We're building a syringe compounder for hospital pharmacies that mix feeding solutions for premature babies and other patients who can't eat. Today a pharmacist draws up to twelve ingredients by hand for every bag. Our machine should take all twelve from their containers and put them into one bag without anyone changing a line. The first pharmacies are waiting and I want machines in their hands soon. We'll build about 40 a year, and things will change as we learn. Repairs have to be possible on site.

It stands in a laminar flow hood: 1,200 mm wide, 900 mm deep and 950 mm clear height for everything, screen and hanging containers included. It mustn't blow air about in there, and staff wipe it down with alcohol all day. Keep it under 55 kg dry. It runs on 230 V and should stay around 250 W. Containers are 1 litre bottles (94 mm across), half litre bottles (76 mm), 50 ml vials (41 mm), 500 ml infusion bags and filled 50 ml syringes. Allow 6 kg of them on each half of the machine. The place where the finished bag hangs must stand 4 kg, though most bags are 500 ml. Everything the fluid touches is thrown away daily, so it has to be stock Luer lock ware (ISO 80369-7), syringes included.

The main ingredients should run at 250 ml/min each, refilling included, and the small additives at 50 ml/min. The smallest dose is 1 ml, within 5%. Lines may see 3 bar and no more. If a container runs dry or a line blocks, the machine has to notice and stop, and nothing may run through into the bag by itself.

# The design

**What the brief asks of each channel**

A syringe can pump: the plunger goes down and draws through one check valve, then goes up and doses through another. At 3 bar a 28 mm bore pushes back with 616 mm² × 0.3 MPa = 185 N. I allow 45 N for friction and weight, so a channel needs 230 N. Drawing pulls at most 1 bar × 616 mm² = 62 N, or 75 N with the piston's friction. The 1 ml dose allows an error of 0.05 ml.

**1. Two syringe sizes**

A 50 ml syringe gives 0.62 ml per mm, so 0.05 ml is only 0.08 mm of travel. A 10 ml syringe (14.5 mm bore) gives 0.165 ml per mm and allows 0.30 mm. Twelve small ones would starve the main ingredients. I use eight 50 ml channels outboard and four 10 ml channels inboard.
- Large: 616 mm² × 15 mm/s = 554 ml/min, or 277 with refilling.
- Small: 165 mm² × 12 mm/s = 119 ml/min, or 59 with refilling.

Strokes are 100 and 60 mm. All twelve drives are alike but for the place of the lower switch and stop.

**2. Two housings, not one**

Twelve channels at 65 mm pitch need about 800 mm. One shell that wide would be awkward to bend, weld and carry. Two housings of 405 mm share most of their pieces. Two pins through a centre block align them; two tie plates and a rear strap join them.

**3. Keeping fluid out of the drives**

Slots in the front would be the short way from carriage to plunger, but each would be a 100 mm opening that faces spills and wiping. Instead the upper front overhangs the lower by 36 mm. Each plunger holder hangs on two 10 mm rods that pass wipers in the underside. The price is a lever: the syringe axis stands 73 mm before the screw.

**4. The drive and where its motor goes**

A motor in line under the screw would reach 21 mm forward of the screw's axis, which is only 13 mm behind the lower front. Moving the screw back would lengthen the lever. Above the screw there is about 20 mm under the deck, and the motor is 48 mm long. So it stands beside the screw and drives it 1:1 by a belt.
- Screw: Tr10x2. 230 N × 2 mm / (2π × 0.4) = 0.18 N m.
- Motor: NEMA 17, about 0.3 N m at 450 rpm. With 95% in the belt it pushes 360 N. The drive is rated at 250 N.
- Belt: 0.2 N m at the rated force on an 8.6 mm pitch radius pulls 23 N; it bears 120 N.
- At 40% efficiency the screw locks itself, so there is no brake and a standing motor has no current.
- Guide: one 12 mm profile rail with a long block. 230 N × 73 mm = 17 N m of the 36 N m it bears; 26 N m at the motor's 360 N. At low speed its 0.5 N m could push 600 N and make 44 N m, so the drivers must cut the current there.
- Rods: 230 N × 42 mm shared by two gives about 50 MPa. Acetal bushes with 0.12 mm of play a side leave the guiding to the rail and prop the rods once they bow.
- Structure: a 12 mm support plate, an 8 mm rail plate and two gussets per housing, all 6061.

**5. Sensing a blocked line**

Motor current would hide the load behind belt and screw friction. Each screw's fixed bearing therefore sits on a load cell, pressed there by a wave spring with 130 N. Drawing pulls with 75 N, so it never lifts. A channel stops at 184 N with a large syringe and 49 N with a small one, which is 3 bar on the piston even if nothing rubs. Stops that allow for friction would let an easy piston make 230 N / 616 mm² = 3.7 bar and 90 N / 165 mm² = 5.5 bar. An encoder on the screw counts behind the belt.

**6. Holding stock syringes**

A Luer lock bears about 35 N, so it can't take the 75 N pull of a 50 ml barrel.
- 50 ml: the 9.6 mm collar slides into a 9.8 mm fork, past a sprung ball. Dosing presses the barrel's shoulder under the fork; drawing pulls its flange onto a rest, with 0.3 mm of play. The fork sees 230 N × 9 mm / 192 mm³ = 11 MPa where its 6 mm plate begins.
- 10 ml: the barrel is shorter, so it hangs by its tee in a steel extension that snaps into the same fork.

Every channel has the threads for a rest, so it can be set up for either size.

**7. Containers, air and siphoning**

A rack stands behind each housing on the long foot bars. The bottles hang about 45 mm behind the rear cover and in front of the rear feet, so they don't tip the machine. Each rack slides on two square uprights and lifts off after 79 mm; its hooks then reach 944 mm, still under the hood's 950. A pin through each upright carries the post: the hand-tightened knobs hold by friction alone, and a slip would let the rack fall by 296 mm.
- Rail, 20 × 10 mm: 60 N × 386 mm / 4 / 333 mm³ = 17 MPa.
- Wire hook, 5 mm, under a full litre bottle: 16 N × 66 mm / 12.3 mm³ = 86 MPa; 304 yields at about 205.
- Pin, 5 mm, should one carry the whole rack: 100 N / (2 × 1.5 mm × 5 mm) = 7 MPa on the upright's walls.
- Each inlet line passes an ultrasonic air detector on the deck.
- The highest source stands less than 0.9 m above the bag's foot, about 90 mbar. The outlet valves open at 300 mbar.

The bag hangs from the manifold on a sloping steel strip. 40 N × 50 mm / 30 mm³ = 67 MPa.

**8. Closed shells and their heat**

A fan or vents would disturb the hood's air and let alcohol in. The shells are closed 304 sheet with a gasketed cover. In a recipe one channel of a housing doses while one refills: 20 W, with 6 W of logic and 8 W of the supply. 34 W / (0.55 m² × 4 W/m²K) gives a rise of about 15 K. A thermometer stops a housing that gets too warm.

**9. Electrics**

A 24 V, 250 W medical supply in the left housing feeds one six-axis board in each. An arched cable on the decks carries power, earth and bus across. Motors and switches stand still, so no lead flexes. Any alarm drops the relay of the motor rail.

**Making, at 40 a year**

No piece earns a tool of its own, and changes must stay cheap to make.
- Shells, covers, panel case: 304 sheet, laser-cut and bent. Tabs set the shell's sheets for welding.
- Chassis plates, carriages, gussets: milled 6061, anodised. Bearing seats and dowel holes are cut in one set-up.
- Forks, rests, holders: milled stainless, tumbled and passivated.
- Rods, bolts, feet: turned 303.
- Hooks and baskets: bent 304 wire, rings welded on.
- Manifold clip: printed PA12, as its jaws must spring.
- Bought: motors, screws, rails, bearings, load cells, encoders, ultrasonic sensors, supply, panel computer and the disposable set.

**Assembly and service**

1. Press in the clinch nuts, weld the shells, fit forks, sockets, detectors, foot bars and uprights with their pins.
2. Join the housings on the centre block.
3. Build and wire each six-drive chassis on the bench.
4. Slide it in from the rear, 3 mm high, set it down on its two pins and screw it from below.
5. Fit flange rests, rods and plunger holders from below.
6. Plug in the leads of detectors, sockets and supply, test the earth, close the covers, add racks, bag bracket and panel.
7. Snap the steel extensions into the four inner forks, load the disposable set and calibrate by weighing.

For service the rack lifts off, the cover opens, holders, rods and rests come off below, and the chassis comes out the same way with 2.5 mm to spare on each side. The pins bring it back to its place.

**Check against the brief**

The model that follows doesn't have these yet, and each holds up its release: hooks and room for larger bags, air detectors for the plain line, the stop button, the guard and the blocks for lifting the machine.

- Twelve ingredients, one bag: met; the racks take every kind of container listed.
- Space: met. 986 mm wide and 773 deep with the panel, 865 high.
- 55 kg: estimated at 43 kg; adding up the pieces gives 49. To be weighed.
- 250 and 50 ml/min: 277 and 59 by calculation; to be tested with thick fluids.
- 1 ml within 5%: to be tested. The holder gives an estimated 0.25 to 0.4 mm at 3 bar, which the controller must take off from a table measured on each channel. On a large channel the barrel's 0.3 mm of play is another 0.18 ml, so after a draw it must count from where the force rises.
- 3 bar limit and blocked line: to be tested, since seal friction is part of the reading. Without friction the stops of 184 and 49 N make 3.0 bar. After the 45 and 40 N allowed for friction and weight that leaves 2.3 and 0.5 bar, of which the outlet valves take 0.3. A small channel then has only 4 N to spare, so whether it still reaches its rate is to be tested; its stop may rise only by the weight it lifts and the least friction measured. Neither stop leaves room for the load cell's error and the overrun, which must be worked out and taken off.
- Dry container: detected by the air detectors where air follows the fluid; to be tested. An emptied source syringe lets in none, nor does a blocked inlet line. Both show only as a stronger pull while drawing, so the controller needs a limit for that on the load cell, still to be set.
- No siphoning: met.
- 6 kg on each half: met by the rail, the wire hooks and the pins under the posts, all far below yield; the hand-tightened knobs only steady the rack.
- 4 kg at the bag: missed. The strip bears it, but the Luer lock that the bag hangs on bears only about 35 N; the printed jaws are to be tested. The strip needs hooks for the bag's own eyes, and its stress worked out anew. So must be the room for larger bags, as the 500 ml one already ends about 10 mm above the bench; until then no larger one may be filled.
- 250 W: to be measured. All twelve priming at once would take about 240 W at 24 V, and with the supply's losses the plug might see more than 250. So the housings prime in turn: 240 W − 24 V × 4.4 A = 134 W.
- No moving air: met. The 15 K is to be measured.
- Wiping with alcohol: to be tested. The covers have gaskets and the rods have wipers, but the detectors' bolt slots are open; the detectors that replace them must have none. A plain mains inlet would let alcohol in to live mains, so the inlet and its switch are sealed types, with a flange all round for the panel seal. The joint round the panel's floor is filled with silicone, as it has no rim for a gasket.
- Stock Luer lock ware: met for syringes; not shown for tees, valves and manifold, which are drawn without a catalogue number and must each be matched to a stock item; missed for the soft measuring cells of the air detectors, which are shaped to fit them. The detectors must be exchanged for a kind that clamps the plain line, on new bases.
- Repair on site: met, but the machine must be raised to take out a chassis, as its two lower screws are longer than the 25 mm under the floor. With the racks off, two people lift one end at a time onto blocks under its foot bars before anyone reaches under; the blocks must come with the machine and aren't in the model yet.

Weak spots: there is no stop button, only the screen and the mains switch, and a finger can be crushed between a rising holder and its barrel. A stop button at the front and a clear guard with a switch must each disable the drivers and drop both motor relays, over a cable of their own, as power, earth and bus take all seven poles of the link. The guard has to reach round the full bag; how it alters the hood's air is to be tested. Priming six channels at once must stay brief because of the heat; how long it may last is open, and must be worked out and built into the controller before release. The motor drivers' pins and limits must be checked against their data sheet before boards are ordered.

design.py (build123d, millimetres) builds the pieces and their assembly, and ends with product, the parts list, where each made piece names the folder of its shop programs. Its other words: bodies: what moves as one, the first standing still; joins: how the copies of a body hold; joints: a tree, each at 0 in the pose drawn; stops: copies that meet at the end of a range; couples: gears, screws, belts and cables; springs: their two ends; cables: drawn only; order: each copy with the way it comes from, and how far; show: about six seconds of the product at work; carries: the load of its use; yearly: how many are made in a year; spec: the ratings, loads, sizes and flows of such a product; drives: what moves each axis; tools: tool points with their payload. Part 1 of 4:

FILE: design.py
import math

from build123d import *


# Housing. Its pieces are drawn about the middle of its width, with the lower face at y = 0.
HOUSING_W, HOUSING_GAP = 405, 20
SHEET, BEND_R = 1.5, 1.5
FLOOR_Z, SOFFIT_Z, LEDGE_Z, DECK_Z = 25, 192, 345, 386
FACE_Y, STEP_Y, REAR_Y = -36, -25, 100
WALL_X = HOUSING_W / 2 - SHEET
HOUSING_X = [side * (HOUSING_W + HOUSING_GAP) / 2 for side in (-1, 1)]
FRAME_T, OPENING_W, OPENING_Z = 3, 376, (40, 369)
TAB_PLAY = 0.1  # tabs (y, z) set the sheets in notches of the side walls; they are welded over and ground flush
HOOD_TABS = [((30, 50), (DECK_Z - SHEET, DECK_Z)), ((FACE_Y, FACE_Y + SHEET), (258, 278))]
APRON_TABS = [((0, SHEET), (98, 118)), ((40, 60), (FLOOR_Z, FLOOR_Z + SHEET))]
FRAME_TABS = [((REAR_Y - FRAME_T, REAR_Y), z) for z in ((100, 120), (290, 310))]
COVER_W, COVER_Z, COVER_BACK, COVER_T, GASKET_T, GASKET_SET = 401, (29, 373), 126, 1, 4, 2.7
COVER_SCREW_X, COVER_MID = 192, sum(COVER_Z) / 2
COVER_SCREWS = [(side * COVER_SCREW_X, z) for side in (-1, 1) for z in (60, 200, 340)]
SOCKET_X, SOCKET_Y, SOCKET_D = (-177.5, -142.5, 142.5, 177.5), 68, 16  # M16x1 round connectors
SIDE_Y, SIDE_SOCKET_Z, GLAND_Z, GLAND_L, PANEL_CABLE_D = 35, 60, 91, 25, 6  # the gland is M16x1.5
CAP_D, CAP_H = 20, 23
INLET_AT, INLET_CUT, INLET_EARS = (50, 135), (28, 47), 20  # IEC 60320 C14 module
SUPPLY_SIZE, SUPPLY_Y, SUPPLY_FOOT = (130, 86, 43), 49, (5.4, 16)  # it stands on four spacers, higher than the sill of the rear opening
SUPPLY_Z = FLOOR_Z + SUPPLY_FOOT[1]
SUPPLY_SCREWS = [(x, SUPPLY_Y + y) for x in (-55, 55) for y in (-30, 30)]
EARTH_AT, MAINS_EARTH_AT = (-160, 30), (-160, 50)
CENTRE_PINS, CENTRE_PIN = [(-8, 373), (18, 373)], (5, 26)
STRAP_SIZE, STRAP_X, STRAP_Z = (54, 10, 2), HOUSING_X[1] - COVER_SCREW_X, 380.5

# Feet and racks
BAR_X, BAR_W, BAR_T, BAR_Y = 192.5, 18, 10, (-37, 309)
FOOT_Y, FOOT_D, PAD_T = (-28, 278), 18, 2
BAR_SCREW_Y, TIE_Y, TIE_SIZE = (18, 80), (175, 250), (58, 24, 4)
UPRIGHT, UPRIGHT_WALL, UPRIGHT_R, UPRIGHT_TOP = 15, 1.5, 2, 430
UPRIGHT_SEAT, UPRIGHT_PLAY = 1, 0.1  # a groove across the foot bar squares it
POST, POST_WALL, POST_Z, RACK_Y = 20, 2, (351, 744), 300
RACK_PIN = (5, 22)  # through each upright; the post stands on it, so that no slip of the knobs drops the bottles
RACK_PIN_Z = POST_Z[0] - RACK_PIN[0] / 2
POST_PLAY = (POST - 2 * POST_WALL - UPRIGHT) / 2
POST_X, UPRIGHT_Y = BAR_X + POST_PLAY, RACK_Y - POST_PLAY
BOSS_D, BOSS_L, BOSS_SEAT, BOSS_Z = 12, 9, 10.5, 376
INNER_BOSS_SEAT = 9  # on the rear face, where it passes the neighbouring rack's knob
RACK_RAIL_T, INSERT_L = 10, 18
CLAMP_W, CLAMP_Y, CLAMP_Z, CLAMP_HOLE_Y = 18, (-26.5, 17), (-5, 16), -16  # about the rail's underside
STEM_D, RING_D, WIRE_R, STEM_PIN, CRANK = 5, 3, 6.5, 16, 45
PIN_Y, CLAMP_TOP = RACK_Y + CLAMP_HOLE_Y, POST_Z[1] + CLAMP_Z[1]
STEM_Y = PIN_Y - 2 * WIRE_R
RING_OFF = (STEM_D + RING_D) / 2 - 0.04  # the wires set down as they are welded
BOTTLE_RING, BOTTLE_SEAT, VIAL_RING, VIAL_SEAT = (50, 32, RING_D), (33, 50, 4), (26, 30, RING_D), (19.5, 42, RING_D)  # radius, half the opening, wire
BOTTLE_RING_Z, BOTTLE_SEAT_Z, VIAL_RING_Z, VIAL_SEAT_Z = (720, 670), 620, 637, 604
RING_PEAK = 30  # half the bend with which a bottle ring wraps its stem
BOTTLE_Y, VIAL_Y = STEM_Y - (BOTTLE_RING[0] - RING_OFF) / math.cos(math.radians(RING_PEAK)), STEM_Y - RING_OFF - VIAL_RING[0]
SOURCE_X = dict(bag=393, litre=315, half=211, vial_a=141, vial_b=85, syringe=40)
CLIP_Y, CLIP_Z, CLIP_W, CLIP_H, CLIP_BORE, CLIP_MOUTH, CLIP_FRONT, CLIP_BACK = 243, 686, 48, 20, 31.6, 28, 12, 37
HOOK_Z, HOOK_Y, HOOK_DIP, HOOK_ANGLE = (728, 862), 210, 18, 40
SHOULDER = 40  # half angle of the bottles' shoulders
CAP_Z, BAG_CAP_Z, SPIKE_L, CHAMBER_L = 582, 627, 30, 60

# Channels
PITCH, CHANNELS = 65, 6
LANES = [(k - (CHANNELS - 1) / 2) * PITCH for k in range(CHANNELS)]
BETWEEN = [x + PITCH / 2 for x in LANES[:-1]]
CHANNEL_X = [h + x for h in HOUSING_X for x in LANES]
SMALL = (4, 5, 6, 7)
LARGE = tuple(n for n in range(12) if n not in SMALL)
DRAWN = (34, 34, 0, 0, 0, 0, 0, 0, 0, 34, 34, 34)  # how far each plunger stands below its top
STROKE, SMALL_STROKE = 100, 60
SYRINGE_Y, ROD_Y, ROD_X, ROD_D, ROD_PLAY = -60, -18, 8, 10, 0.04
FORK_W, FORK_L, FORK_Z, FORK_T, FORK_H, FORK_BACK, FORK_R = 32, 34, 302, 6, 14, 9, 6
FORK_SEAT, FORK_SCREW_X, FORK_SCREW_Z = 9.8, 10, 5
DETENT_Y, DETENT_L, BALL_D, BALL_OUT = 2.8, 9, 2.5, 0.8  # a sprung ball, that far before the tip's axis, holds it in with 12 N
LABEL_SIZE, LABEL_Z = (32, 0.5, 10), 322.5
HOLDER_W, HOLDER_Y, HOLDER_Z, HOLDER_T, PRONG = 28, -8, 143, 13, 6
SLIT_Z, SLIT_BACK, TONGUE_R, ROD_SEAT, HOLDER_SINK = (6, 9.5), 17, 8, 6, (9.5, 5)
NOTCH, SMALL_NOTCH, DISC_T = 18, 10, 2.5
DISC_Z = HOLDER_Z + SLIT_Z[1] - DISC_T
BARREL_D, BARREL_BORE, BARREL_Z = 31, 28, 179
SMALL_D, SMALL_BORE, SMALL_Z = 17, 14.5, (161, 235)
NECK_D, NECK_L, LUER_D, LUER_TIP, LUER_IN, HUB_D, LINE_D = 9.6, 8.5, 4, 11, 7.5, 7.8, 4.1  # Luer lock, ISO 80369-7: the hub screws into the collar
BALL_X = -math.sqrt((NECK_D + BALL_D) ** 2 / 4 - DETENT_Y**2)
# A 50 ml barrel stands between its fork and a rest behind its plunger: dosing presses the shoulder under the fork, drawing pulls the flange onto the rest, and the Luer lock carries neither.
REST_W, REST_STEM_W, REST_BORE, REST_PLAY, REST_LEAD = 30, 15, 28.4, 0.3, 0.8
REST_Z, REST_TOE_Y, REST_STEM_Y = 175, -54, (-43, -24)
REST_H, REST_TOE_T = SOFFIT_Z - REST_Z, BARREL_Z - REST_PLAY - REST_Z
REST_SCREW_X, REST_SCREW_Y, REST_THREAD = 4, -28, 7.5  # every channel has these threads, so that it can be set up for either syringe
REST_SCREWS = [(x + side * REST_SCREW_X, REST_SCREW_Y) for x in LANES for side in (-1, 1)]
# A 10 ml barrel hangs on its tee, which lies in a steel extension that snaps into the fork. Dosing presses the tee's end into its seat; drawing pulls the branch onto its notch, with 22 N of the 35 that a Luer lock bears.
EXTENSION_D, EXTENSION_Z, EXTENSION_HEAD, NECK_PLAY = 15, 251, (12, 10), 0.1
EXTENSION_BODY, NECK_H = FORK_Z - EXTENSION_Z, FORK_T + NECK_PLAY
EXTENSION_L = EXTENSION_BODY + NECK_H + EXTENSION_HEAD[1]
TEE_D, TEE_END, TEE_SEAT, GROOVE_L, LINE_WAY = 6.6, 8, 6.8, 46, (4.5, 38)  # the tee ends that far above its branch
BRANCH_NOTCH, BRANCH_PLAY = 5, 0.1
CATCH_D, CATCH_L, CATCH_BALL, CATCH_OUT, CATCH_Y, CATCH_Z = 3, 4, 2, 0.5, 1.9, 6  # a second sprung ball holds the tee in its groove
CATCH_X = -math.sqrt((TEE_D + CATCH_BALL) ** 2 / 4 - CATCH_Y**2)
TICK, TICK_ARC = (0.3, 0.5), (16, 32)  # depth and height of the barrels' ticks, and the angles that short and long ones span
BRANCH_Z, SMALL_BRANCH_Z, BRANCH_X, SMALL_BRANCH_X = 342, 265, 6, 8
TEE_SEAT_L, NOTCH_Z = SMALL_BRANCH_Z + TEE_END - EXTENSION_Z, SMALL_BRANCH_Z - LUER_D / 2 - BRANCH_PLAY - EXTENSION_Z
SMALL_VALVE_AT = (-80, 320)  # the inlet valve of a 10 ml channel stands before its fork

CHASSIS_W, CHASSIS_LIFT, CHASSIS_LEAD = 371, 3, 3  # it goes in that much too high, and is set down on two pins
SUPPORT_Y, SUPPORT_Z, SUPPORT_T, SHELF_T = (-33, 97), SOFFIT_Z + SHEET, 12, 6
SUPPORT_TOP = SUPPORT_Z + SUPPORT_T
PLATE_Y, PLATE_T, PLATE_H, TOP_T = 43, 8, 151.5, 6
PLATE_TOP, PLATE_MID, PLATE_BACK = SUPPORT_TOP + PLATE_H, PLATE_Y + PLATE_T / 2, PLATE_Y + PLATE_T
DOWEL_X, PLATE_SCREW_X, LOCATOR_Y, LOCATOR_OUT = (-174, 174), (-143, -52, 52, 143), -6, 2
PIN_SEAT, CENTRE_PIN_SEAT = 2.97, 4.97  # reamed for pressed pins of 3 and 5 m6
GUSSET_X, GUSSET_T, GUSSET_H, GUSSET_TOE, GUSSET_SCREW_Z = BETWEEN[1::2], 8, 143, -6, (20, 135)
LIGHTENING, LIGHTENING_AT = (46, 24), [(x + 7, z) for x in BETWEEN[::2] for z in (45, 114)]
SCREW_Y, SCREW_D, LEAD, JOURNAL = 13, 10, 2, 6
FIXED_D, FIXED_W, FLOAT_D, FLOAT_W, FLOAT_PLAY = 17, 9, 19, 6, 0.3
PRELOAD_H, LOAD_CELL = 2, (38, 20, 5)  # a wave spring presses the fixed bearing on its load cell with 130 N; drawing pulls with 75 N at most
ENCODER_D, ENCODER_H, ENCODER_EARS = 20, 9, (38, 8, 5)
FLOAT_SEAT = FLOAT_D + 0.03  # room for retaining compound
ROD_WAY, WIPER_D, WIPER_T = 11.5, 14, 3.5
BUSH_BORE, BUSH_L, BUSH_TIGHT, BUSH_LEAD = 10.2, 7, 0.03, 0.3  # in the wiper's bore; it leaves the rail to guide, and props the rod once a load has bowed it by 0.12
RETAINER_W, RETAINER_T, EAR_X = 22, 2, 15
EAR_SCREWS = [x + side * EAR_X for x in LANES for side in (-1, 1)]  # of retainer strip, load cells and encoders
MOTOR_Y, MOTOR_W, MOTOR_L, MOTOR_HOLES, MOTOR_PILOT, SHAFT_D, TENSION = 76, 42.3, 48, 31, 22, 5, 2.5  # NEMA 17
MOTOR_Z, SHAFT_L = SUPPORT_Z + SHELF_T, 24
MOTOR_SLOT_W, MOTOR_SLOT_Y = MOTOR_PILOT + 0.2, (MOTOR_Y - TENSION + SUPPORT_Y[1]) / 2  # open to the rear: a motor slides out with its pulley
MOTOR_SLOT_L = SUPPORT_Y[1] - MOTOR_Y + TENSION + MOTOR_SLOT_W
BELT_Z, BELT_W, BELT_T = 183.5, 6, 1.3  # 3 mm GT: it bears 120 N, and pulls 23 N at the rated force
PULLEY_D, PULLEY_TEETH, PULLEY_FACE, PULLEY_FLANGE, PULLEY_HUB = 16.4, 18, 8, (20, 1), (16, 7.5)  # one flange each, on opposite sides of the belt
PULLEY_END = PULLEY_FACE / 2 + PULLEY_FLANGE[1] + PULLEY_HUB[1]
GRUB_AT = PULLEY_END - PULLEY_HUB[1] / 2  # both from the belt's middle
RAIL_W, RAIL_H, RAIL_L, RAIL_PITCH, RAIL_SEAT = 12, 8, 150, 25, 1  # MGN12
RAIL_Y, RAIL_Z = PLATE_Y + RAIL_SEAT, SUPPORT_TOP + PLATE_H / 2
RAIL_HOLES = [(k - 2.5) * RAIL_PITCH for k in range(6)]
BLOCK_W, BLOCK_Y, BLOCK_HOLES = 27, RAIL_Y - 13, [(x, z) for x in (-10, 10) for z in (-10, 10)]
CARRIAGE_Z, CARRIAGE_W, CARRIAGE_H, CARRIAGE_T, ARM_T, ARM_Y = 331, 28, 40, 7, 14, -25
BODY_H, BODY_Y, DATUM_LIP = 28, -6, 2  # the arm is twice as deep round the nut; a lip squares it on the block's datum side
CARRIAGE_X, CARRIAGE_MID = (-BLOCK_W / 2 - DATUM_LIP, CARRIAGE_W / 2), BLOCK_Y - CARRIAGE_T / 2
NUT_D, NUT_L, NUT_SCREW_AT, NUT_FLANGE = 15, 18, 10.5, 6  # the flange lies under the arm, so that dosing presses it on
NUT_SCREWS, NUT_SINK = [(0, SCREW_Y + side * NUT_SCREW_AT) for side in (-1, 1)], (6, 3)  # before and behind the nut, clear of the webs beside it
NUT_WAY, NUT_WAY_L, SCREW_WAY, FLANGE_WAY = NUT_D + 0.5, NUT_L + 1, SCREW_D + 1, NUT_D + 1.6
ROD_L, ROD_STUD, ROD_FLATS = CARRIAGE_Z - ARM_T / 2 - HOLDER_Z - HOLDER_T + 2 * ROD_SEAT, ARM_T - ROD_SEAT + 1, (8, 8)
SWITCH_X, SWITCH_Z, SWITCH_EAR = 18.5, (CARRIAGE_Z - STROKE, CARRIAGE_Z - SMALL_STROKE, CARRIAGE_Z), 8
WINDOW_X, WINDOW_Z, WINDOW_D = 15, 256, 13  # its bush passes the switches' plug
BUFFER, BUFFER_X = (6, 4.5), -12
PROP_D, PROP_AT, PROP_FOOT = 12, [(-2 * PITCH, 85), (2 * PITCH, 85)], (7.1, 14)
PROP_L = SUPPORT_Z - FLOOR_Z - PROP_FOOT[1]
HOLDER_BAR_H, HOLDER_BAR_T = 30, 6
BOARD_T, DRIVER_SIZE, DRIVER_Z, DRIVER_GAP = 1.6, (370, 72), 320, 8
DRIVER_SCREWS = [(x, z) for x in BETWEEN for z in (-31, 31)] + [(-174, 12), (174, 12)]
SENSOR_SIZE, SENSOR_GAP, SENSOR_PLUG_PITCH, SENSOR_PLUG_Z = (140, 36), 20, 19, 13  # stacked on the driver board
SENSOR_SCREWS = [(x, z) for x in (-PITCH, PITCH) for z in (-12, 12)]
DRIVER_HOLES = DRIVER_SCREWS + SENSOR_SCREWS
DRIVER_FACE = PLATE_BACK + DRIVER_GAP + BOARD_T
SENSOR_FACE = DRIVER_FACE + SENSOR_GAP + BOARD_T
MOTOR_PLUG_X, ENCODER_PLUG_X, SWITCH_PLUG_X, PLUG_Z = -8.5, 4.5, 16, 291
POWER_PLUG_X, SENSOR_PLUG_X, PANEL_PLUG_X, SERVICE_PLUG_X, LINK_PLUG_X, BUS_PLUG_Z = 116, -15, -95, -109, 165, 348

# Air detectors, about the deck
DETECTOR_PITCH = 41.5
DETECTOR_X = [(k - (CHANNELS - 1) / 2) * DETECTOR_PITCH for k in range(CHANNELS)]
BASE_W, BASE_Y, BASE_H, AXIS_H = 34, (12, 99), 13, 20
LUG_T, LUG_R, LUG_FLANK, LUG_ROOT, HEAD_D = 10, 10, 65, 3.5, 12
SLEEVE_D, SLEEVE_Y, BOLT_D, BOLT_FLOOR, BOLT_Y, HANDLE_Y, BOLT_TRAVEL = 20, (-3, 50), 8, 2, (16, 60), 21, 5
HANDLE_SLOT_W, HANDLE_SLOT_L, HANDLE_SLOT_Y = 3.4, BOLT_TRAVEL + 5.4, HANDLE_Y + 1.2 - BOLT_TRAVEL / 2
BARREL_SCREW_Y, BARREL_SCREW_Z, BASE_SCREW_Y, BASE_SCREW_Z, BASE_PIN_Y, BASE_PIN_SEAT = 34, 5, 67.5, 8, 18, 6.5
LEAD_Y, LEAD_WAY, DECK_WAY, SEAL_SEAT, KEY_W, KEY_AT = 92.5, 6, 7, (11, 1.2), 4, 6.5  # the way passes the sensor's plug
CELL_Y, CELL_SLOT, CELL_TUBE, NOSE_D, NOSE_L = (72, 82), 6, 7, 4.5, 3  # the slot squeezes the cell's soft tube, so that sound passes

# Manifold and bag. Stations are measured down the manifold from its top.
MANIFOLD_AT, MANIFOLD_TILT, MANIFOLD_D, MANIFOLD_L = (0, -15, 445), 35, 8, 110
PORTS, PORT_STAGGER = (19, 32, 64, 77, 90, 103), 7
CLIP_AT, CLIP_SCREW_X, CLIP_T, CLIP_END, BRACKET_OFF = 45, 6.5, 1.6, 107, 10
JAW_BORE, JAW_MOUTH, JAW_T, JAW_L, SADDLES, CLIP_TAIL_AT = 7.6, 6.6, 1.3, 8.6, (22, 101), 93
JAWS = [(side, (a + b) / 2 - PORT_STAGGER * (side > 0)) for side in (-1, 1) for a, b in (PORTS[:2], PORTS[-2:])]  # each between two ports, its end stops
BRACKET_W, BRACKET_T, BRACKET_RUN = 20, 3, (-12, 110)
# The bag is drawn about its bar, with its filling line at x = 0. It hangs on that line with 5.5 N when full, and its weight swings it a little about the outlet.
BAG_W, BAG_L, BAG_SHOULDER, BAG_BAR, BAG_EYE_X, BAG_EYE_D = 118, 262, 20, (100, 12, 3), 42, 6
PORT_PITCH, PORT_TOPS, PORT_IN, LINE_CLAMP_Z = 20, (20, 61, 38), 24, 37  # filling, injection and giving port
FILL_DROP, FILL_R, FILL_SOCKET, BAG_SWING = 66, 12, 4.5, 5
FILL_OFF = FILL_R * (1 - math.cos(math.radians(MANIFOLD_TILT)))
BAG_TICK_X, BAG_TICK_Z = (8, 16), range(-222, -71, 25)

# Touch panel, about the top edge of its face
PANEL_AT, PANEL_TILT, PANEL_W, PANEL_L = (-419, -245, 124), 25, 272, 220
PANEL_DEEP, PANEL_LEAN = (81, 30), 10
GLASS_SIZE, SCREEN_SIZE, PANEL_CUT = (250, 202), (211, 158), (232, 176)
PANEL_SCREW_X, PANEL_LEG_X, LEG_D, PANEL_SOCKET = (-70, 70), 126, 7, (106, 30)

# Metric coarse threads and ISO 273 clearance holes
THREAD = {3: 0.5, 4: 0.7, 5: 0.8, 6: 1, 8: 1.25}
CLEAR = {3: 3.4, 4: 4.5, 5: 5.5, 6: 6.6}

# The side that a hole is entered from, or that a screw's head faces
ABOVE, BELOW, FRONT, REAR, LEFT, RIGHT = Rot(0, 0, 0), Rot(180, 0, 0), Rot(90, 0, 0), Rot(-90, 0, 0), Rot(0, -90, 0), Rot(0, 90, 0)
STANDS, HANGS = (Align.CENTER, Align.CENTER, Align.MIN), (Align.CENTER, Align.CENTER, Align.MAX)


def sin(angle):
    return math.sin(math.radians(angle))


def cos(angle):
    return math.cos(math.radians(angle))


def tan(angle):
    return math.tan(math.radians(angle))


# ---------------------------------------------------------------- features
def block(x, y, z, mode=Mode.ADD):
    """A box between limits; a single number is a width about zero."""
    spans = [sorted(s) if isinstance(s, tuple) else (-s / 2, s / 2) for s in (x, y, z)]
    with Locations(tuple((a + b) / 2 for a, b in spans)):
        Box(*(b - a for a, b in spans), mode=mode)


def pair(x, y, z):
    return [(-x, y, z), (x, y, z)]


def boss(side, points, d, height):
    with Locations(*[Pos(*p) * side for p in points]):
        Cylinder(d / 2, height, align=STANDS)


def holes(side, points, d, depth, lead=0.0):
    """Holes from the given side, with a lead-in or countersink of that width."""
    with Locations(*[Pos(*p) * side for p in points]):
        Cylinder(d / 2, depth, align=HANGS, mode=Mode.SUBTRACT)
        if lead:
            Cone(d / 2, d / 2 + lead, lead, align=HANGS, mode=Mode.SUBTRACT)


def tapped(side, points, m, depth):
    """Blind threads, drilled three pitches deeper."""
    holes(side, points, m, depth)
    holes(side, points, m - THREAD[m], depth + 3 * THREAD[m])


def countersunk(side, points, m, depth):
    holes(side, points, CLEAR[m], depth, lead=(2.24 * m - CLEAR[m]) / 2)


def outline(corners, plane=Plane.XY):
    """A face through corners (u, v) or (u, v, radius)."""
    with BuildSketch(plane) as sketch:
        with BuildLine():
            Polyline(*[c[:2] for c in corners], close=True)
        make_face()
        for u, v, radius in (c for c in corners if len(c) > 2):
            fillet(sketch.vertices().sort_by_distance((u, v, 0))[0], radius)
    return sketch.sketch


def turned(corners):
    """Revolves a half section (radius, z) about Z."""
    revolve(outline(corners, Plane.XZ), Axis.Z)


def folded(corners, plane=Plane.YZ, t=SHEET, r=BEND_R):
    """The section of a bent sheet along its middle line."""
    with BuildSketch(plane) as sketch:
        with BuildLine():
            FilletPolyline(*corners, radius=r + t / 2)
        trace(line_width=t)
    return sketch.sketch


def slots(plane, points, length, width, angle=0):
    with BuildSketch(plane) as sketch:
        with Locations(*points):
            SlotOverall(length, width, rotation=angle)
    return sketch.sketch


def hexagon(flats, z):
    with BuildSketch(Plane.XY.offset(z)) as sketch:
        RegularPolygon(flats / 2, 6, major_radius=False, rotation=30)
    return sketch.sketch


# ---------------------------------------------------------------- housing
def make_hood():
    m = SHEET / 2
    with BuildPart() as hood:
        extrude(folded([(SHEET, SOFFIT_Z + m), (FACE_Y + m, SOFFIT_Z + m), (FACE_Y + m, LEDGE_Z - m), (STEP_Y + m, LEDGE_Z - m), (STEP_Y + m, DECK_Z - m), (REAR_Y, DECK_Z - m)]), amount=WALL_X, both=True)
        for y, z in HOOD_TABS:
            block(HOUSING_W, y, z)
        holes(BELOW, [(x + side * ROD_X, ROD_Y, SOFFIT_Z) for x in LANES for side in (-1, 1)], ROD_D + 2, SHEET)
        holes(BELOW, [(x, ROD_Y, SOFFIT_Z) for x in BETWEEN], CLEAR[4], SHEET)
        holes(BELOW, [(*p, SOFFIT_Z) for p in REST_SCREWS], CLEAR[3], SHEET)
        holes(BELOW, [(DOWEL_X[0], LOCATOR_Y, SOFFIT_Z)], 3.2, SHEET)
        extrude(slots(Plane.XY.offset(SOFFIT_Z), [(DOWEL_X[1], LOCATOR_Y)], 6, 3.2), amount=SHEET, mode=Mode.SUBTRACT)
        holes(FRONT, [(x + side * FORK_SCREW_X, FACE_Y, FORK_Z + FORK_SCREW_Z) for x in LANES for side in (-1, 1)], CLEAR[4], SHEET)
        holes(ABOVE, [(x, SOCKET_Y, DECK_Z) for x in SOCKET_X], SOCKET_D + 0.3, SHEET)
        for y, d in ((BASE_PIN_Y, 3.2), (BASE_SCREW_Y, 5.4), (LEAD_Y, DECK_WAY)):
            holes(ABOVE, [(x, y, DECK_Z) for x in DETECTOR_X], d, SHEET)
    return hood.part


def make_apron(supply=False):
    m = SHEET / 2
    with BuildPart() as apron:
        extrude(folded([(m, SOFFIT_Z), (m, FLOOR_Z + m), (REAR_Y, FLOOR_Z + m)]), amount=WALL_X, both=True)
        for y, z in APRON_TABS:
            block(HOUSING_W, y, z)
        holes(BELOW, [(side * BAR_X, y, FLOOR_Z) for side in (-1, 1) for y in BAR_SCREW_Y], 6.4, SHEET)
        holes(BELOW, [(*p, FLOOR_Z) for p in PROP_AT], PROP_FOOT[0], SHEET)
        holes(BELOW, [(*EARTH_AT, FLOOR_Z)], 4, SHEET)
        if supply:
            holes(BELOW, [(*MAINS_EARTH_AT, FLOOR_Z)], 4, SHEET)
            holes(BELOW, [(*p, FLOOR_Z) for p in SUPPLY_SCREWS], SUPPLY_FOOT[0], SHEET)
    return apron.part


def make_supply_apron():
    return make_apron(supply=True)


def make_outer_wall():
    out = BEND_R + SHEET
    with BuildPart() as wall:
        extrude(outline([(0, FLOOR_Z, out), (REAR_Y, FLOOR_Z), (REAR_Y, DECK_Z), (STEP_Y, DECK_Z, out), (STEP_Y, LEDGE_Z, BEND_R), (FACE_Y, LEDGE_Z, out), (FACE_Y, SOFFIT_Z, out), (0, SOFFIT_Z)], Plane.YZ), amount=SHEET / 2, both=True)
        for tab in (*HOOD_TABS, *APRON_TABS, *FRAME_TABS):
            block(SHEET, *((a - TAB_PLAY, b + TAB_PLAY) for a, b in tab), Mode.SUBTRACT)
    return wall.part


def make_inner_wall():
    plain = make_outer_wall()
    with BuildPart() as wall:
        add(plain)
        holes(RIGHT, [(SHEET / 2, *p) for p in CENTRE_PINS], CENTRE_PIN[0] + 0.2, SHEET)
    return wall.part


def make_connector_wall():
    plain, (y, z), (w, h) = make_outer_wall(), INLET_AT, INLET_CUT
    with BuildPart() as wall:
        add(plain)
        holes(RIGHT, [(SHEET / 2, SIDE_Y, height) for height in (SIDE_SOCKET_Z, GLAND_Z)], SOCKET_D + 0.3, SHEET)
        block(SHEET, (y - w / 2, y + w / 2), (z - h / 2, z + h / 2), Mode.SUBTRACT)
        holes(RIGHT, [(SHEET / 2, y + side * INLET_EARS, z) for side in (-1, 1)], CLEAR[3], SHEET)
    return wall.part


def make_rear_frame():  # turned over for the right housing
    x, (low, high) = OPENING_W / 2, OPENING_Z
    with BuildPart() as frame:
        block(2 * WALL_X, (-FRAME_T, 0), (FLOOR_Z + SHEET, DECK_Z - SHEET))
        for _, z in FRAME_TABS:
            block(HOUSING_W, (-FRAME_T, 0), z)
        extrude(outline([(-x, low, 2), (x, low, 2), (x, high, 2), (-x, high, 2)], Plane.XZ), amount=FRAME_T, both=True, mode=Mode.SUBTRACT)
        holes(REAR, [(x, 0, z) for x, z in COVER_SCREWS], 3, FRAME_T)
        holes(REAR, [(COVER_SCREW_X, 0, STRAP_Z)], 4, FRAME_T)
    return frame.part


def make_rear_cover():  # a tray; its corners are welded shut but drawn as they leave the brake
    w, h, deep = COVER_W / 2, (COVER_Z[1] - COVER_Z[0]) / 2, COVER_BACK - REAR_Y - GASKET_SET
    m, out, lap = COVER_T / 2, BEND_R + COVER_T, BEND_R - 0.2
    with BuildPart() as cover:
        extrude(folded([(m - w, -deep), (m - w, -m), (w - m, -m), (w - m, -deep)], Plane.XZ, COVER_T), amount=h - out, both=True)
        extrude(folded([(m - h, -deep), (m - h, -m), (h - m, -m), (h - m, -deep)], Plane.YZ, COVER_T), amount=w - out, both=True)
        for side in (-1, 1):
            block((side * w, side * (w - COVER_T)), 2 * (h - out + lap), (-deep, -out))
            block(2 * (w - out + lap), (side * h, side * (h - COVER_T)), (-deep, -out))
        holes(ABOVE, [(x, COVER_MID - z, 0) for x, z in COVER_SCREWS], CLEAR[3], COVER_T)
    return cover.part


def make_cover_gasket():
    with BuildPart() as gasket:
        with BuildSketch():
            RectangleRounded(COVER_W + 4, COVER_Z[1] - COVER_Z[0] + 4, 3)
            RectangleRounded(COVER_W - 8, COVER_Z[1] - COVER_Z[0] - 8, 1, mode=Mode.SUBTRACT)
        extrude(amount=GASKET_T)
    return gasket.part


def make_socket_cap():
    r, t = CAP_D / 2, SOCKET_D / 2
    with BuildPart() as cap:
        turned([(t + 0.5, 0), (r - 0.5, 0), (r, 0.5), (r, CAP_H - 1), (r - 1, CAP_H), (0, CAP_H), (0, CAP_H - 3), (t - 0.5, CAP_H - 3), (t - 0.5, 14), (t, 14), (t, 0.5)])
    return cap.part


def make_foot_bar():
    with BuildPart() as bar:
        extrude(slots(Plane.XY, [(0, sum(BAR_Y) / 2)], BAR_Y[1] - BAR_Y[0], BAR_W, 90), amount=BAR_T)
        block(BAR_W, (BAR_Y[1] - BAR_W / 2, BAR_Y[1]), (0, BAR_T))
        holes(BELOW, [(0, y, 0) for y in FOOT_Y], 8, BAR_T)
        holes(BELOW, [(0, y, 0) for y in TIE_Y], 5, BAR_T)
        countersunk(BELOW, [(0, y, 0) for y in BAR_SCREW_Y], 5, BAR_T)
        countersunk(BELOW, [(0, UPRIGHT_Y, 0)], 6, BAR_T)
        with Locations((0, UPRIGHT_Y, BAR_T)):
            Box(BAR_W, UPRIGHT + UPRIGHT_PLAY, UPRIGHT_SEAT, align=HANGS, mode=Mode.SUBTRACT)
    return bar.part


def make_foot():
    r, h = FOOT_D / 2, FLOOR_Z - BAR_T - PAD_T
    with BuildPart() as foot:
        turned([(0, -h), (r - 0.5, -h), (r, 0.5 - h), (r, -0.5), (r - 0.5, 0), (3.1, 0), (3.1, 2), (4, 2), (4, BAR_T - 1), (3.2, BAR_T - 0.2), (0, BAR_T - 0.2)])
    return foot.part


def make_tie_plate():
    with BuildPart() as plate:
        with BuildSketch():
            RectangleRounded(*TIE_SIZE[:2], 3)
        extrude(amount=TIE_SIZE[2])
        holes(BELOW, [(side * (HOUSING_X[1] - BAR_X), 0, 0) for side in (-1, 1)], CLEAR[5], TIE_SIZE[2])
    return plate.part


def make_rear_strap():
    with BuildPart() as strap:
        with BuildSketch():
            RectangleRounded(*STRAP_SIZE[:2], 3)
        extrude(amount=STRAP_SIZE[2])
        holes(BELOW, [(side * STRAP_X, 0, 0) for side in (-1, 1)], CLEAR[4], STRAP_SIZE[2])
    return strap.part


# ---------------------------------------------------------------- syringe holders
def fork_slot():
    """Right half of the slot that the Luer neck slides into, from its seat to the lead-in."""
    seat, half = SYRINGE_Y - FACE_Y, FORK_SEAT / 2
    return [(half, seat), (half, seat - 6), (half + 1.6, -FORK_L)]


def make_barrel_fork():
    w, slot = FORK_W / 2, fork_slot()
    with BuildPart() as fork:
        extrude(outline([(0, 0), (0, FORK_H), (-FORK_BACK, FORK_H), (-FORK_BACK, FORK_T, FORK_R), (-FORK_L, FORK_T), (-FORK_L, 0)], Plane.YZ), amount=w, both=True)
        fillet(fork.edges().filter_by(Axis.Z).group_by(Axis.Y)[0], 2)
        holes(ABOVE, [(0, SYRINGE_Y - FACE_Y, FORK_H)], FORK_SEAT, FORK_H)
        extrude(outline([*slot, *[(-x, y) for x, y in slot[::-1]]]), amount=FORK_H, both=True, mode=Mode.SUBTRACT)
        tapped(REAR, [(side * FORK_SCREW_X, 0, FORK_SCREW_Z) for side in (-1, 1)], 4, 7.5)
        holes(LEFT, [(-w, SYRINGE_Y - FACE_Y - DETENT_Y, FORK_T / 2)], 4, w)
    return fork.part


def rest_plans():
    """Plans of the rest's stem and of its toe, about the syringe's axis."""
    w, s, tip, (front, rear) = REST_W / 2, REST_STEM_W / 2, REST_TOE_Y - SYRINGE_Y, (y - SYRINGE_Y for y in REST_STEM_Y)
    stem = [(-s, rear, 1), (-s, front, 1), (s, front, 1), (s, rear, 1)]
    half = [(w, tip), (w, front - 4, 3), (s, front + 4, 6), (s, rear, 1)]
    return stem, [*half, *[(-x, *more) for x, *more in half[::-1]]]


def make_flange_rest():
    """It hangs under the overhang; its toe lies under the rear half of the barrel's flange, and lets the plunger pass."""
    (stem, toe), tip = rest_plans(), REST_TOE_Y - SYRINGE_Y
    with BuildPart() as rest:
        extrude(outline(toe), amount=REST_TOE_T, dir=(0, 0, 1))
        extrude(outline([(tip, REST_TOE_T - REST_LEAD), (tip + REST_LEAD, REST_TOE_T), (tip, REST_TOE_T)], Plane.YZ), amount=REST_W / 2, both=True, mode=Mode.SUBTRACT)
        extrude(outline(stem), amount=REST_H, dir=(0, 0, 1))
        holes(BELOW, [(0, 0, 0)], REST_BORE, REST_TOE_T)
        holes(BELOW, pair(REST_SCREW_X, REST_SCREW_Y - SYRINGE_Y, 0), CLEAR[3], REST_H)
    return rest.part


def make_syringe_extension():
    """From its lower end. Its neck lies in the fork as a 50 ml syringe's tip does; tee and line lie in the groove down its front."""
    r, neck, head, body, top = EXTENSION_D / 2, NECK_D / 2, EXTENSION_HEAD[0] / 2, EXTENSION_BODY, EXTENSION_L
    with BuildPart() as extension:
        turned([(0, 0), (r - 0.5, 0), (r, 0.5), (r, body - 0.3), (r - 0.3, body), (neck, body), (neck, body + NECK_H), (head, body + NECK_H), (head, top - 0.5), (head - 0.5, top), (0, top)])
        holes(BELOW, [(0, 0, 0)], TEE_SEAT, TEE_SEAT_L)
        holes(BELOW, [(0, 0, 0)], *LINE_WAY)
        extrude(slots(Plane.XZ, [(0, 0)], 2 * GROOVE_L, TEE_SEAT, 90), amount=r, mode=Mode.SUBTRACT)
        block((0, r), (-r, LUER_D / 2 + BRANCH_PLAY), (NOTCH_Z, NOTCH_Z + BRANCH_NOTCH), Mode.SUBTRACT)
        holes(LEFT, [(-r, -CATCH_Y, CATCH_Z)], PIN_SEAT, r)
    return extension.part


def make_holder_bar():  # backs the face behind the forks
    with BuildPart() as bar:
        with BuildSketch():
            RectangleRounded(CHASSIS_W, HOLDER_BAR_H, 3)
        extrude(amount=HOLDER_BAR_T)
        holes(BELOW, [(x + side * FORK_SCREW_X, 0, 0) for x in LANES for side in (-1, 1)], CLEAR[4], HOLDER_BAR_T)
    return bar.part


def holder_plans():
    """Plans of the prongs above the slit and of the tongue below it, about the syringe's axis."""
    w, back, nose = HOLDER_W / 2, HOLDER_Y - SYRINGE_Y, TONGUE_R / sin(30)
    prongs = [(-w, back, 2), (-w, -PRONG, 2), (w, -PRONG, 2), (w, back, 2)]
    tongue = [(-w, back, 2), (-w, w / tan(30) - nose), (0, -nose, TONGUE_R), (w, w / tan(30) - nose), (w, back, 2)]
    return prongs, tongue


def make_plunger_holder(notch=NOTCH):
    (prongs, tongue), rods = holder_plans(), [(side * ROD_X, ROD_Y - SYRINGE_Y) for side in (-1, 1)]
    with BuildPart() as holder:
        extrude(outline(tongue), amount=SLIT_Z[0], dir=(0, 0, 1))
        extrude(outline(prongs, Plane.XY.offset(SLIT_Z[0])), amount=HOLDER_T - SLIT_Z[0], dir=(0, 0, 1))
        block(HOLDER_W, (-2 * PRONG, SLIT_BACK), SLIT_Z, Mode.SUBTRACT)
        extrude(slots(Plane.XY.offset(SLIT_Z[1]), [(0, -PRONG)], notch + 2 * PRONG, notch, 90), amount=HOLDER_T, mode=Mode.SUBTRACT)
        holes(BELOW, [(0, 0, 0)], 6, SLIT_Z[0])
        holes(ABOVE, [(*p, HOLDER_T) for p in rods], ROD_D, ROD_SEAT, lead=0.3)
        holes(BELOW, [(*p, 0) for p in rods], CLEAR[5], HOLDER_T)
        holes(BELOW, [(*p, 0) for p in rods], *HOLDER_SINK)
    return holder.part


def make_small_plunger_holder():
    return make_plunger_holder(SMALL_NOTCH)


def make_push_rod():
    r, top = (ROD_D - ROD_PLAY) / 2, ROD_L + ROD_STUD
    with BuildPart() as rod:
        turned([(0, 0), (r - 0.4, 0), (r, 0.4), (r, ROD_L - 0.3), (r - 0.3, ROD_L), (2.3, ROD_L), (2.3, ROD_L + 2), (3, ROD_L + 2), (3, top - 0.7), (2.3, top), (0, top)])
        tapped(BELOW, [(0, 0, 0)], 5, 11.5)
        for side in (-1, 1):  # spanner flats
            block((side * ROD_FLATS[0] / 2, side * r), ROD_D, (ROD_SEAT + 1, ROD_SEAT + 1 + ROD_FLATS[1]), Mode.SUBTRACT)
    return rod.part


# ---------------------------------------------------------------- chassis, all
def make_carriage():
    back, body, arm = BLOCK_Y - CARRIAGE_T, BODY_H / 2, ARM_T / 2
    with BuildPart() as carriage:
        block(CARRIAGE_X, (back, BLOCK_Y + DATUM_LIP), CARRIAGE_H)
        block(FLANGE_WAY, (back, BLOCK_Y + DATUM_LIP), CARRIAGE_H, Mode.SUBTRACT)
        block(CARRIAGE_X, (BODY_Y, BLOCK_Y), BODY_H)
        block(CARRIAGE_X, (ARM_Y, BODY_Y), ARM_T)
        block((-BLOCK_W / 2, CARRIAGE_X[1]), (BLOCK_Y, BLOCK_Y + DATUM_LIP), CARRIAGE_H, Mode.SUBTRACT)
        holes(BELOW, [(0, SCREW_Y, -body)], NUT_WAY, NUT_WAY_L, lead=0.4)
        holes(ABOVE, [(0, SCREW_Y, body)], SCREW_WAY, BODY_H)
        holes(ABOVE, [(*p, body) for p in NUT_SCREWS], CLEAR[3], BODY_H)
        holes(ABOVE, [(*p, body) for p in NUT_SCREWS], *NUT_SINK)
        holes(ABOVE, pair(ROD_X, ROD_Y, arm), 6, ARM_T)
        holes(BELOW, pair(ROD_X, ROD_Y, -arm), ROD_D, ROD_SEAT, lead=0.3)
        holes(REAR, [(x, BLOCK_Y, z) for x, z in BLOCK_HOLES], CLEAR[3], BLOCK_Y - BODY_Y)
        holes(RIGHT, [(CARRIAGE_X[1], CARRIAGE_MID, 0)], PIN_SEAT, 9, lead=0.3)
    return carriage.part


def make_rod_bush():
    r, bore, lead = (WIPER_D + BUSH_TIGHT) / 2, BUSH_BORE / 2, BUSH_LEAD
    with BuildPart() as bush:
        turned([(bore + lead, 0), (r - lead, 0), (r, lead), (r, BUSH_L - lead), (r - lead, BUSH_L), (bore + lead, BUSH_L), (bore, BUSH_L - lead), (bore, lead)])
    return bush.part


def motor_screws():
    return [(a * MOTOR_HOLES / 2, b * MOTOR_HOLES / 2) for a in (-1, 1) for b in (-1, 1)]


def support_plan():
    """The front corners lead it into the shell."""
    w, (front, rear) = CHASSIS_W / 2, SUPPORT_Y
    return [(CHASSIS_LEAD - w, front), (w - CHASSIS_LEAD, front), (w, front + CHASSIS_LEAD), (w, rear), (-w, rear), (-w, front + CHASSIS_LEAD)]


def make_support_plate():
    rods = [(x + side * ROD_X, ROD_Y) for x in LANES for side in (-1, 1)]
    with BuildPart() as plate:
        extrude(outline(support_plan()), amount=SUPPORT_T, dir=(0, 0, 1))
        block(CHASSIS_W, (PLATE_BACK, SUPPORT_Y[1]), (SHELF_T, SUPPORT_T), Mode.SUBTRACT)
        holes(ABOVE, [(*p, SUPPORT_T) for p in rods], ROD_WAY, SUPPORT_T)
        holes(BELOW, [(*p, 0) for p in rods], WIPER_D, WIPER_T + BUSH_L, lead=0.3)
        for side, z in ((ABOVE, SUPPORT_T), (BELOW, 0)):
            holes(side, [(x, SCREW_Y, z) for x in LANES], FIXED_D, SUPPORT_T, lead=0.4)
        holes(ABOVE, [(x, SCREW_Y, SUPPORT_T) for x in EAR_SCREWS] + [(x + BUFFER_X, CARRIAGE_MID, SUPPORT_T) for x in LANES], 3, SUPPORT_T)
        holes(ABOVE, [(x, ROD_Y, SUPPORT_T) for x in BETWEEN], 4, SUPPORT_T)
        holes(ABOVE, [(x, PLATE_MID, SUPPORT_T) for x in PLATE_SCREW_X], CLEAR[4], SUPPORT_T)
        holes(ABOVE, [(x, y, SUPPORT_T) for x in DOWEL_X for y in (PLATE_MID, LOCATOR_Y)], PIN_SEAT, SUPPORT_T)
        countersunk(BELOW, [(x, GUSSET_TOE, 0) for x in GUSSET_X], 4, SUPPORT_T)
        tapped(BELOW, [(*p, 0) for p in REST_SCREWS], 3, REST_THREAD)
        holes(BELOW, [(*p, 0) for p in PROP_AT], CLEAR[5], SHELF_T)
        extrude(slots(Plane.XY, [(x, MOTOR_SLOT_Y) for x in LANES], MOTOR_SLOT_L, MOTOR_SLOT_W, 90), amount=SHELF_T, mode=Mode.SUBTRACT)
        extrude(slots(Plane.XY, [(x + u, MOTOR_Y + v) for x in LANES for u, v in motor_screws()], CLEAR[3] + 2 * TENSION, CLEAR[3], 90), amount=SHELF_T, mode=Mode.SUBTRACT)
    return plate.part


def rail_plate_threads():
    """M3 threads through the rail plate (x, z): rails, limit switches, board spacers."""
    return ([(x, PLATE_H / 2 + z) for x in LANES for z in RAIL_HOLES],
            [(x + SWITCH_X, z + SWITCH_EAR - SUPPORT_TOP) for x in LANES for z in SWITCH_Z],
            [(x, DRIVER_Z + z - SUPPORT_TOP) for x, z in DRIVER_HOLES])


def make_rail_plate():
    with BuildPart() as plate:
        block(CHASSIS_W, (0, PLATE_T), (0, PLATE_H))
        for x in LANES:
            block((x - RAIL_W / 2, x + RAIL_W / 2 + 0.5), (0, RAIL_SEAT), (0, PLATE_H), Mode.SUBTRACT)
        holes(FRONT, [(x, 0, z) for group in rail_plate_threads() for x, z in group], 3, PLATE_T)
        holes(FRONT, [(x + SWITCH_X, 0, z - SUPPORT_TOP) for x in LANES for z in SWITCH_Z], 3.1, PLATE_T)
        holes(FRONT, [(x + WINDOW_X, 0, WINDOW_Z - SUPPORT_TOP) for x in LANES], WINDOW_D, PLATE_T)
        holes(FRONT, [(x, 0, z) for x in GUSSET_X for z in GUSSET_SCREW_Z], CLEAR[4], PLATE_T)
        extrude(slots(Plane.XZ, LIGHTENING_AT, *LIGHTENING, 90), amount=-PLATE_T, mode=Mode.SUBTRACT)
        for side, z in ((BELOW, 0), (ABOVE, PLATE_H)):
            tapped(side, [(x, PLATE_T / 2, z) for x in PLATE_SCREW_X], 4, 10)
            holes(side, [(x, PLATE_T / 2, z) for x in DOWEL_X], 3.05, 7, lead=0.3)
    return plate.part


GUSSET = [(PLATE_Y, 0), (PLATE_Y, GUSSET_H), (PLATE_Y - 14, GUSSET_H, 2), (2 * GUSSET_TOE, 16, 2), (2 * GUSSET_TOE, 0)]
BRIDGE_Y = [SCREW_Y + side * (RETAINER_W / 2 + 2) for side in (-1, 1)]
GUSSET_BRIDGE = [(BRIDGE_Y[1], -2), (BRIDGE_Y[1], 4, 3.2), (BRIDGE_Y[0], 4, 3.2), (BRIDGE_Y[0], -2)]


def make_gusset():
    """Props the rail plate against the moment of the carriages, and bridges the retainer strip."""
    with BuildPart() as gusset:
        extrude(outline(GUSSET, Plane.YZ), amount=GUSSET_T / 2, both=True)
        extrude(outline(GUSSET_BRIDGE, Plane.YZ), amount=GUSSET_T / 2, both=True, mode=Mode.SUBTRACT)
        tapped(BELOW, [(0, GUSSET_TOE, 0)], 4, 9.5)
        tapped(REAR, [(0, PLATE_Y, z) for z in GUSSET_SCREW_Z], 4, 9.5)
    return gusset.part


def make_top_plate():
    with BuildPart() as plate:
        block(CHASSIS_W, (0, PLATE_BACK + 2), (0, TOP_T))
        holes(ABOVE, [(x, SCREW_Y, TOP_T) for x in LANES], FLOAT_SEAT, TOP_T, lead=0.4)
        countersunk(ABOVE, [(x, PLATE_MID, TOP_T) for x in PLATE_SCREW_X], 4, TOP_T)
        countersunk(ABOVE, [(x, SCREW_Y, TOP_T) for x in EAR_SCREWS], 3, TOP_T)
        holes(ABOVE, [(x, PLATE_MID, TOP_T) for x in DOWEL_X], PIN_SEAT, TOP_T)
    return plate.part

def make_retainer_strip():
    with BuildPart() as strip:
        with BuildSketch():
            RectangleRounded(CHASSIS_W, RETAINER_W, 2)
        extrude(amount=RETAINER_T)
        holes(BELOW, [(x, 0, 0) for x in LANES], SCREW_D + 2, RETAINER_T)
        holes(BELOW, [(x, 0, 0) for x in EAR_SCREWS], CLEAR[3], RETAINER_T)
    return strip.part


def make_chassis_post():
    r, h = PROP_D / 2, PROP_L
    with BuildPart() as post:
        turned([(0, 0), (r - 0.5, 0), (r, 0.5), (r, h - 0.5), (r - 0.5, h), (0, h)])
        tapped(BELOW, [(0, 0, 0)], 5, 12)
        tapped(ABOVE, [(0, 0, h)], 5, 12)
    return post.part


def bare_board(size, screws):
    with BuildPart() as board:
        block(*size, (0, BOARD_T))
        holes(BELOW, [(*p, 0) for p in screws], 3.2, BOARD_T)
    return board.part


def make_driver_board():
    return bare_board(DRIVER_SIZE, [(x, -z) for x, z in DRIVER_HOLES])


def make_sensor_board():
    return bare_board(SENSOR_SIZE, SENSOR_SCREWS)


# ---------------------------------------------------------------- air detectors
def lug_profile():
    """The lug seen along Y: two flanks and a crown about the transducer."""
    apex = AXIS_H + LUG_R / cos(LUG_FLANK)
    foot = (apex - BASE_H) / tan(LUG_FLANK)
    return [(-BASE_W / 2, BASE_H), (-foot, BASE_H, LUG_ROOT), (0, apex, LUG_R), (foot, BASE_H, LUG_ROOT), (BASE_W / 2, BASE_H)]


def make_detector_base():
    with BuildPart() as base:
        block(BASE_W, BASE_Y, (0, BASE_H))
        extrude(outline([*lug_profile(), (BASE_W / 2, 0), (-BASE_W / 2, 0)], Plane.XZ.offset(-BASE_Y[1])), amount=LUG_T, dir=(0, -1, 0))
        holes(FRONT, [(0, BASE_Y[0], AXIS_H)], SLEEVE_D, SLEEVE_Y[1] - BASE_Y[0])
        with Locations(Pos(0, SLEEVE_Y[1], AXIS_H) * FRONT):
            Sphere(SLEEVE_D / 2, mode=Mode.SUBTRACT)
        holes(REAR, [(0, BASE_Y[1], AXIS_H)], HEAD_D + 0.1, LUG_T, lead=0.4)
        holes(BELOW, [(0, BARREL_SCREW_Y, 0)], CLEAR[4], BASE_H)
        holes(BELOW, [(0, BARREL_SCREW_Y, 0)], 8, BARREL_SCREW_Z)
        holes(ABOVE, [(0, BASE_SCREW_Y, BASE_H)], CLEAR[4], BASE_H)  # under the cell
        holes(ABOVE, [(0, BASE_SCREW_Y, BASE_H)], 8, BASE_H - BASE_SCREW_Z)
        holes(BELOW, [(0, BASE_PIN_Y, 0)], PIN_SEAT, BASE_PIN_SEAT, lead=0.3)
        holes(BELOW, [(0, LEAD_Y, 0)], LEAD_WAY, AXIS_H)
        holes(BELOW, [(0, LEAD_Y, 0)], *SEAL_SEAT)
        # The keyway lets the sensor's lead pass, and stands its slot upright
        extrude(slots(Plane.XZ.offset(-BASE_Y[1]), [(0, AXIS_H - KEY_AT / 2)], KEY_AT + KEY_W, KEY_W, 90), amount=BASE_Y[1] - LEAD_Y, mode=Mode.SUBTRACT)
    return base.part


def make_detector_barrel():
    """Along Z, from its closed end; +Y is the side that lies in the base."""
    r, length, start = SLEEVE_D / 2, SLEEVE_Y[1] - SLEEVE_Y[0], SLEEVE_Y[0]
    with BuildPart() as barrel:
        turned([(0, 0), (r - 0.5, 0), (r, 0.5), (r, length - 0.5), (r - 0.5, length), (0, length)])
        holes(ABOVE, [(0, 0, length)], BOLT_D, SLEEVE_Y[1] - BOLT_FLOOR, lead=0.4)
        holes(REAR, [(0, r, BARREL_SCREW_Y - start)], 4, r)
        extrude(slots(Plane.YZ, [(0, HANDLE_SLOT_Y - start)], HANDLE_SLOT_L, HANDLE_SLOT_W, 90), amount=r, mode=Mode.SUBTRACT)
    return barrel.part


def make_detector_bolt():
    """Its nose goes into a socket of the cell, which then cannot lift out."""
    r, nose, length = BOLT_D / 2 - 0.04, NOSE_D / 2, BOLT_Y[1] - BOLT_Y[0]
    with BuildPart() as bolt:
        turned([(0, 0), (r - 0.4, 0), (r, 0.4), (r, length - 0.3), (r - 0.3, length), (nose, length), (nose, length + NOSE_L - 0.5), (nose - 0.5, length + NOSE_L), (0, length + NOSE_L)])
        holes(RIGHT, [(r, 0, HANDLE_Y - BOLT_Y[0])], PIN_SEAT, 2 * r)
    return bolt.part


def make_detector_spring():
    with BuildPart() as spring:
        turned([(2.9, 0), (3.6, 0), (3.6, BOLT_Y[0] - BOLT_FLOOR), (2.9, BOLT_Y[0] - BOLT_FLOOR)])
    return spring.part


# ---------------------------------------------------------------- racks
def make_upright():
    with BuildPart() as upright:
        with BuildSketch():
            RectangleRounded(UPRIGHT, UPRIGHT, UPRIGHT_R)
            RectangleRounded(UPRIGHT - 2 * UPRIGHT_WALL, UPRIGHT - 2 * UPRIGHT_WALL, UPRIGHT_R - UPRIGHT_WALL, mode=Mode.SUBTRACT)
        extrude(amount=UPRIGHT_TOP - FLOOR_Z + UPRIGHT_SEAT)
        holes(RIGHT, [(UPRIGHT / 2, 0, RACK_PIN_Z - FLOOR_Z + UPRIGHT_SEAT)], CENTRE_PIN_SEAT, UPRIGHT)
    return upright.part


def make_post(angle=45, seat=BOSS_SEAT):
    """The seat of its boss looks that far round from +X."""
    side = Rot(0, 0, angle) * RIGHT
    with BuildPart() as post:
        with BuildSketch():
            RectangleRounded(POST, POST, POST_WALL + 0.5)
            RectangleRounded(POST - 2 * POST_WALL, POST - 2 * POST_WALL, 0.5, mode=Mode.SUBTRACT)
        extrude(amount=POST_Z[1] - POST_Z[0])
        mouth = [(POST * cos(angle), POST * sin(angle), BOSS_Z - POST_Z[0])]
        holes(side, mouth, BOSS_D + 0.2, POST - seat)
        holes(side, mouth, CLEAR[6], POST)
    return post.part


def make_inner_post():
    return make_post(0, INNER_BOSS_SEAT)


def make_post_boss():
    r = BOSS_D / 2
    with BuildPart() as sleeve:
        turned([(3, 0), (r, 0), (r, BOSS_L - 0.5), (r - 0.5, BOSS_L), (3, BOSS_L)])
    return sleeve.part


def make_rack_rail():
    with BuildPart() as rail:
        block(2 * POST_X + POST, POST, (0, RACK_RAIL_T))
        countersunk(ABOVE, [(side * POST_X, 0, RACK_RAIL_T) for side in (-1, 1)], 6, RACK_RAIL_T)
    return rail.part


def make_hanger_clamp():
    with BuildPart() as clamp:
        block(CLAMP_W, CLAMP_Y, CLAMP_Z)
        fillet(clamp.edges().filter_by(Axis.Z), 2)
        block(CLAMP_W, (-POST / 2, POST / 2 + 0.4), (CLAMP_Z[0], RACK_RAIL_T), Mode.SUBTRACT)
        holes(ABOVE, [(0, CLAMP_HOLE_Y, CLAMP_Z[1])], STEM_D + 0.1, CLAMP_Z[1] - CLAMP_Z[0], lead=0.3)
        holes(REAR, [(0, CLAMP_Y[1], RACK_RAIL_T / 2)], 5, CLAMP_Y[1] - POST / 2)
        holes(LEFT, [(-CLAMP_W / 2, CLAMP_HOLE_Y, RACK_RAIL_T / 2)], 3, CLAMP_W / 2)
    return clamp.part


def stem_corners(ring_y=None, ring_z=None, wire=RING_D):
    """Corners (y, z) of a stem below its hook: straight, or cranked under a seat ring at that place."""
    if ring_y is None:
        return [(STEM_Y, CLAMP_TOP), (STEM_Y, CLIP_Z)]
    off = RING_OFF + (wire - RING_D) / 2
    y, z = ring_y + off * cos(CRANK), ring_z - off * sin(CRANK)
    return [(STEM_Y, CLAMP_TOP), (STEM_Y, z + (STEM_Y - y) / tan(CRANK)), (y - 4 * sin(CRANK), z - 4 * cos(CRANK))]


BOTTLE_STEM = stem_corners(BOTTLE_Y + BOTTLE_SEAT[0], BOTTLE_SEAT_Z, BOTTLE_SEAT[2])
VIAL_STEM = stem_corners(VIAL_Y + VIAL_SEAT[0], VIAL_SEAT_Z)
HOOK = [(PIN_Y, HOOK_Z[0]), (PIN_Y, HOOK_Z[1]), (HOOK_Y + HOOK_DIP / tan(HOOK_ANGLE), HOOK_Z[1]), (HOOK_Y, HOOK_Z[1] - HOOK_DIP), (HOOK_Y - HOOK_DIP / tan(HOOK_ANGLE), HOOK_Z[1])]


def bent_wire(corners, hooked=True):
    start = (PIN_Y, CLAMP_TOP - STEM_PIN) if hooked else corners[0]
    with BuildPart() as wire:
        with BuildLine(Plane.YZ):
            if hooked:
                Line(start, (PIN_Y, CLAMP_TOP))
                ThreePointArc((PIN_Y, CLAMP_TOP), (PIN_Y - WIRE_R, CLAMP_TOP + WIRE_R), corners[0])
            FilletPolyline(*corners, radius=WIRE_R) if len(corners) > 2 else Line(*corners)
        with BuildSketch(Plane(origin=(0, *start))):
            Circle(STEM_D / 2)
        sweep()
    return wire.part


def make_bottle_stem():
    return bent_wire(BOTTLE_STEM)


def make_vial_stem():
    return bent_wire(VIAL_STEM)


def make_clip_stem():
    return bent_wire(stem_corners())


def make_bag_hook():
    return bent_wire(HOOK, hooked=False)


def open_ring(radius, opening, wire):
    """Open toward -Y."""
    with BuildPart() as ring:
        with BuildSketch(Plane.XZ.rotated((0, 0, opening - 90))):
            with Locations((radius, 0)):
                Circle(wire / 2)
        revolve(axis=Axis.Z, revolution_arc=360 - 2 * opening)
    return ring.part


def make_bottle_ring():
    radius, opening, wire = BOTTLE_RING
    with BuildPart() as ring:
        with BuildLine():
            right = CenterArc((0, 0), radius, opening - 90, 180 - opening - RING_PEAK)
            left = CenterArc((0, 0), radius, 90 + RING_PEAK, 180 - opening - RING_PEAK)
            FilletPolyline(right @ 1, (0, radius / cos(RING_PEAK)), left @ 0, radius=RING_OFF)
        with BuildSketch(Plane(right @ 0, z_dir=right % 0)):
            Circle(wire / 2)
        sweep()
    return ring.part


def make_bottle_seat_ring():
    return open_ring(*BOTTLE_SEAT)


def make_vial_ring():
    return open_ring(*VIAL_RING)


def make_vial_seat_ring():
    return open_ring(*VIAL_SEAT)
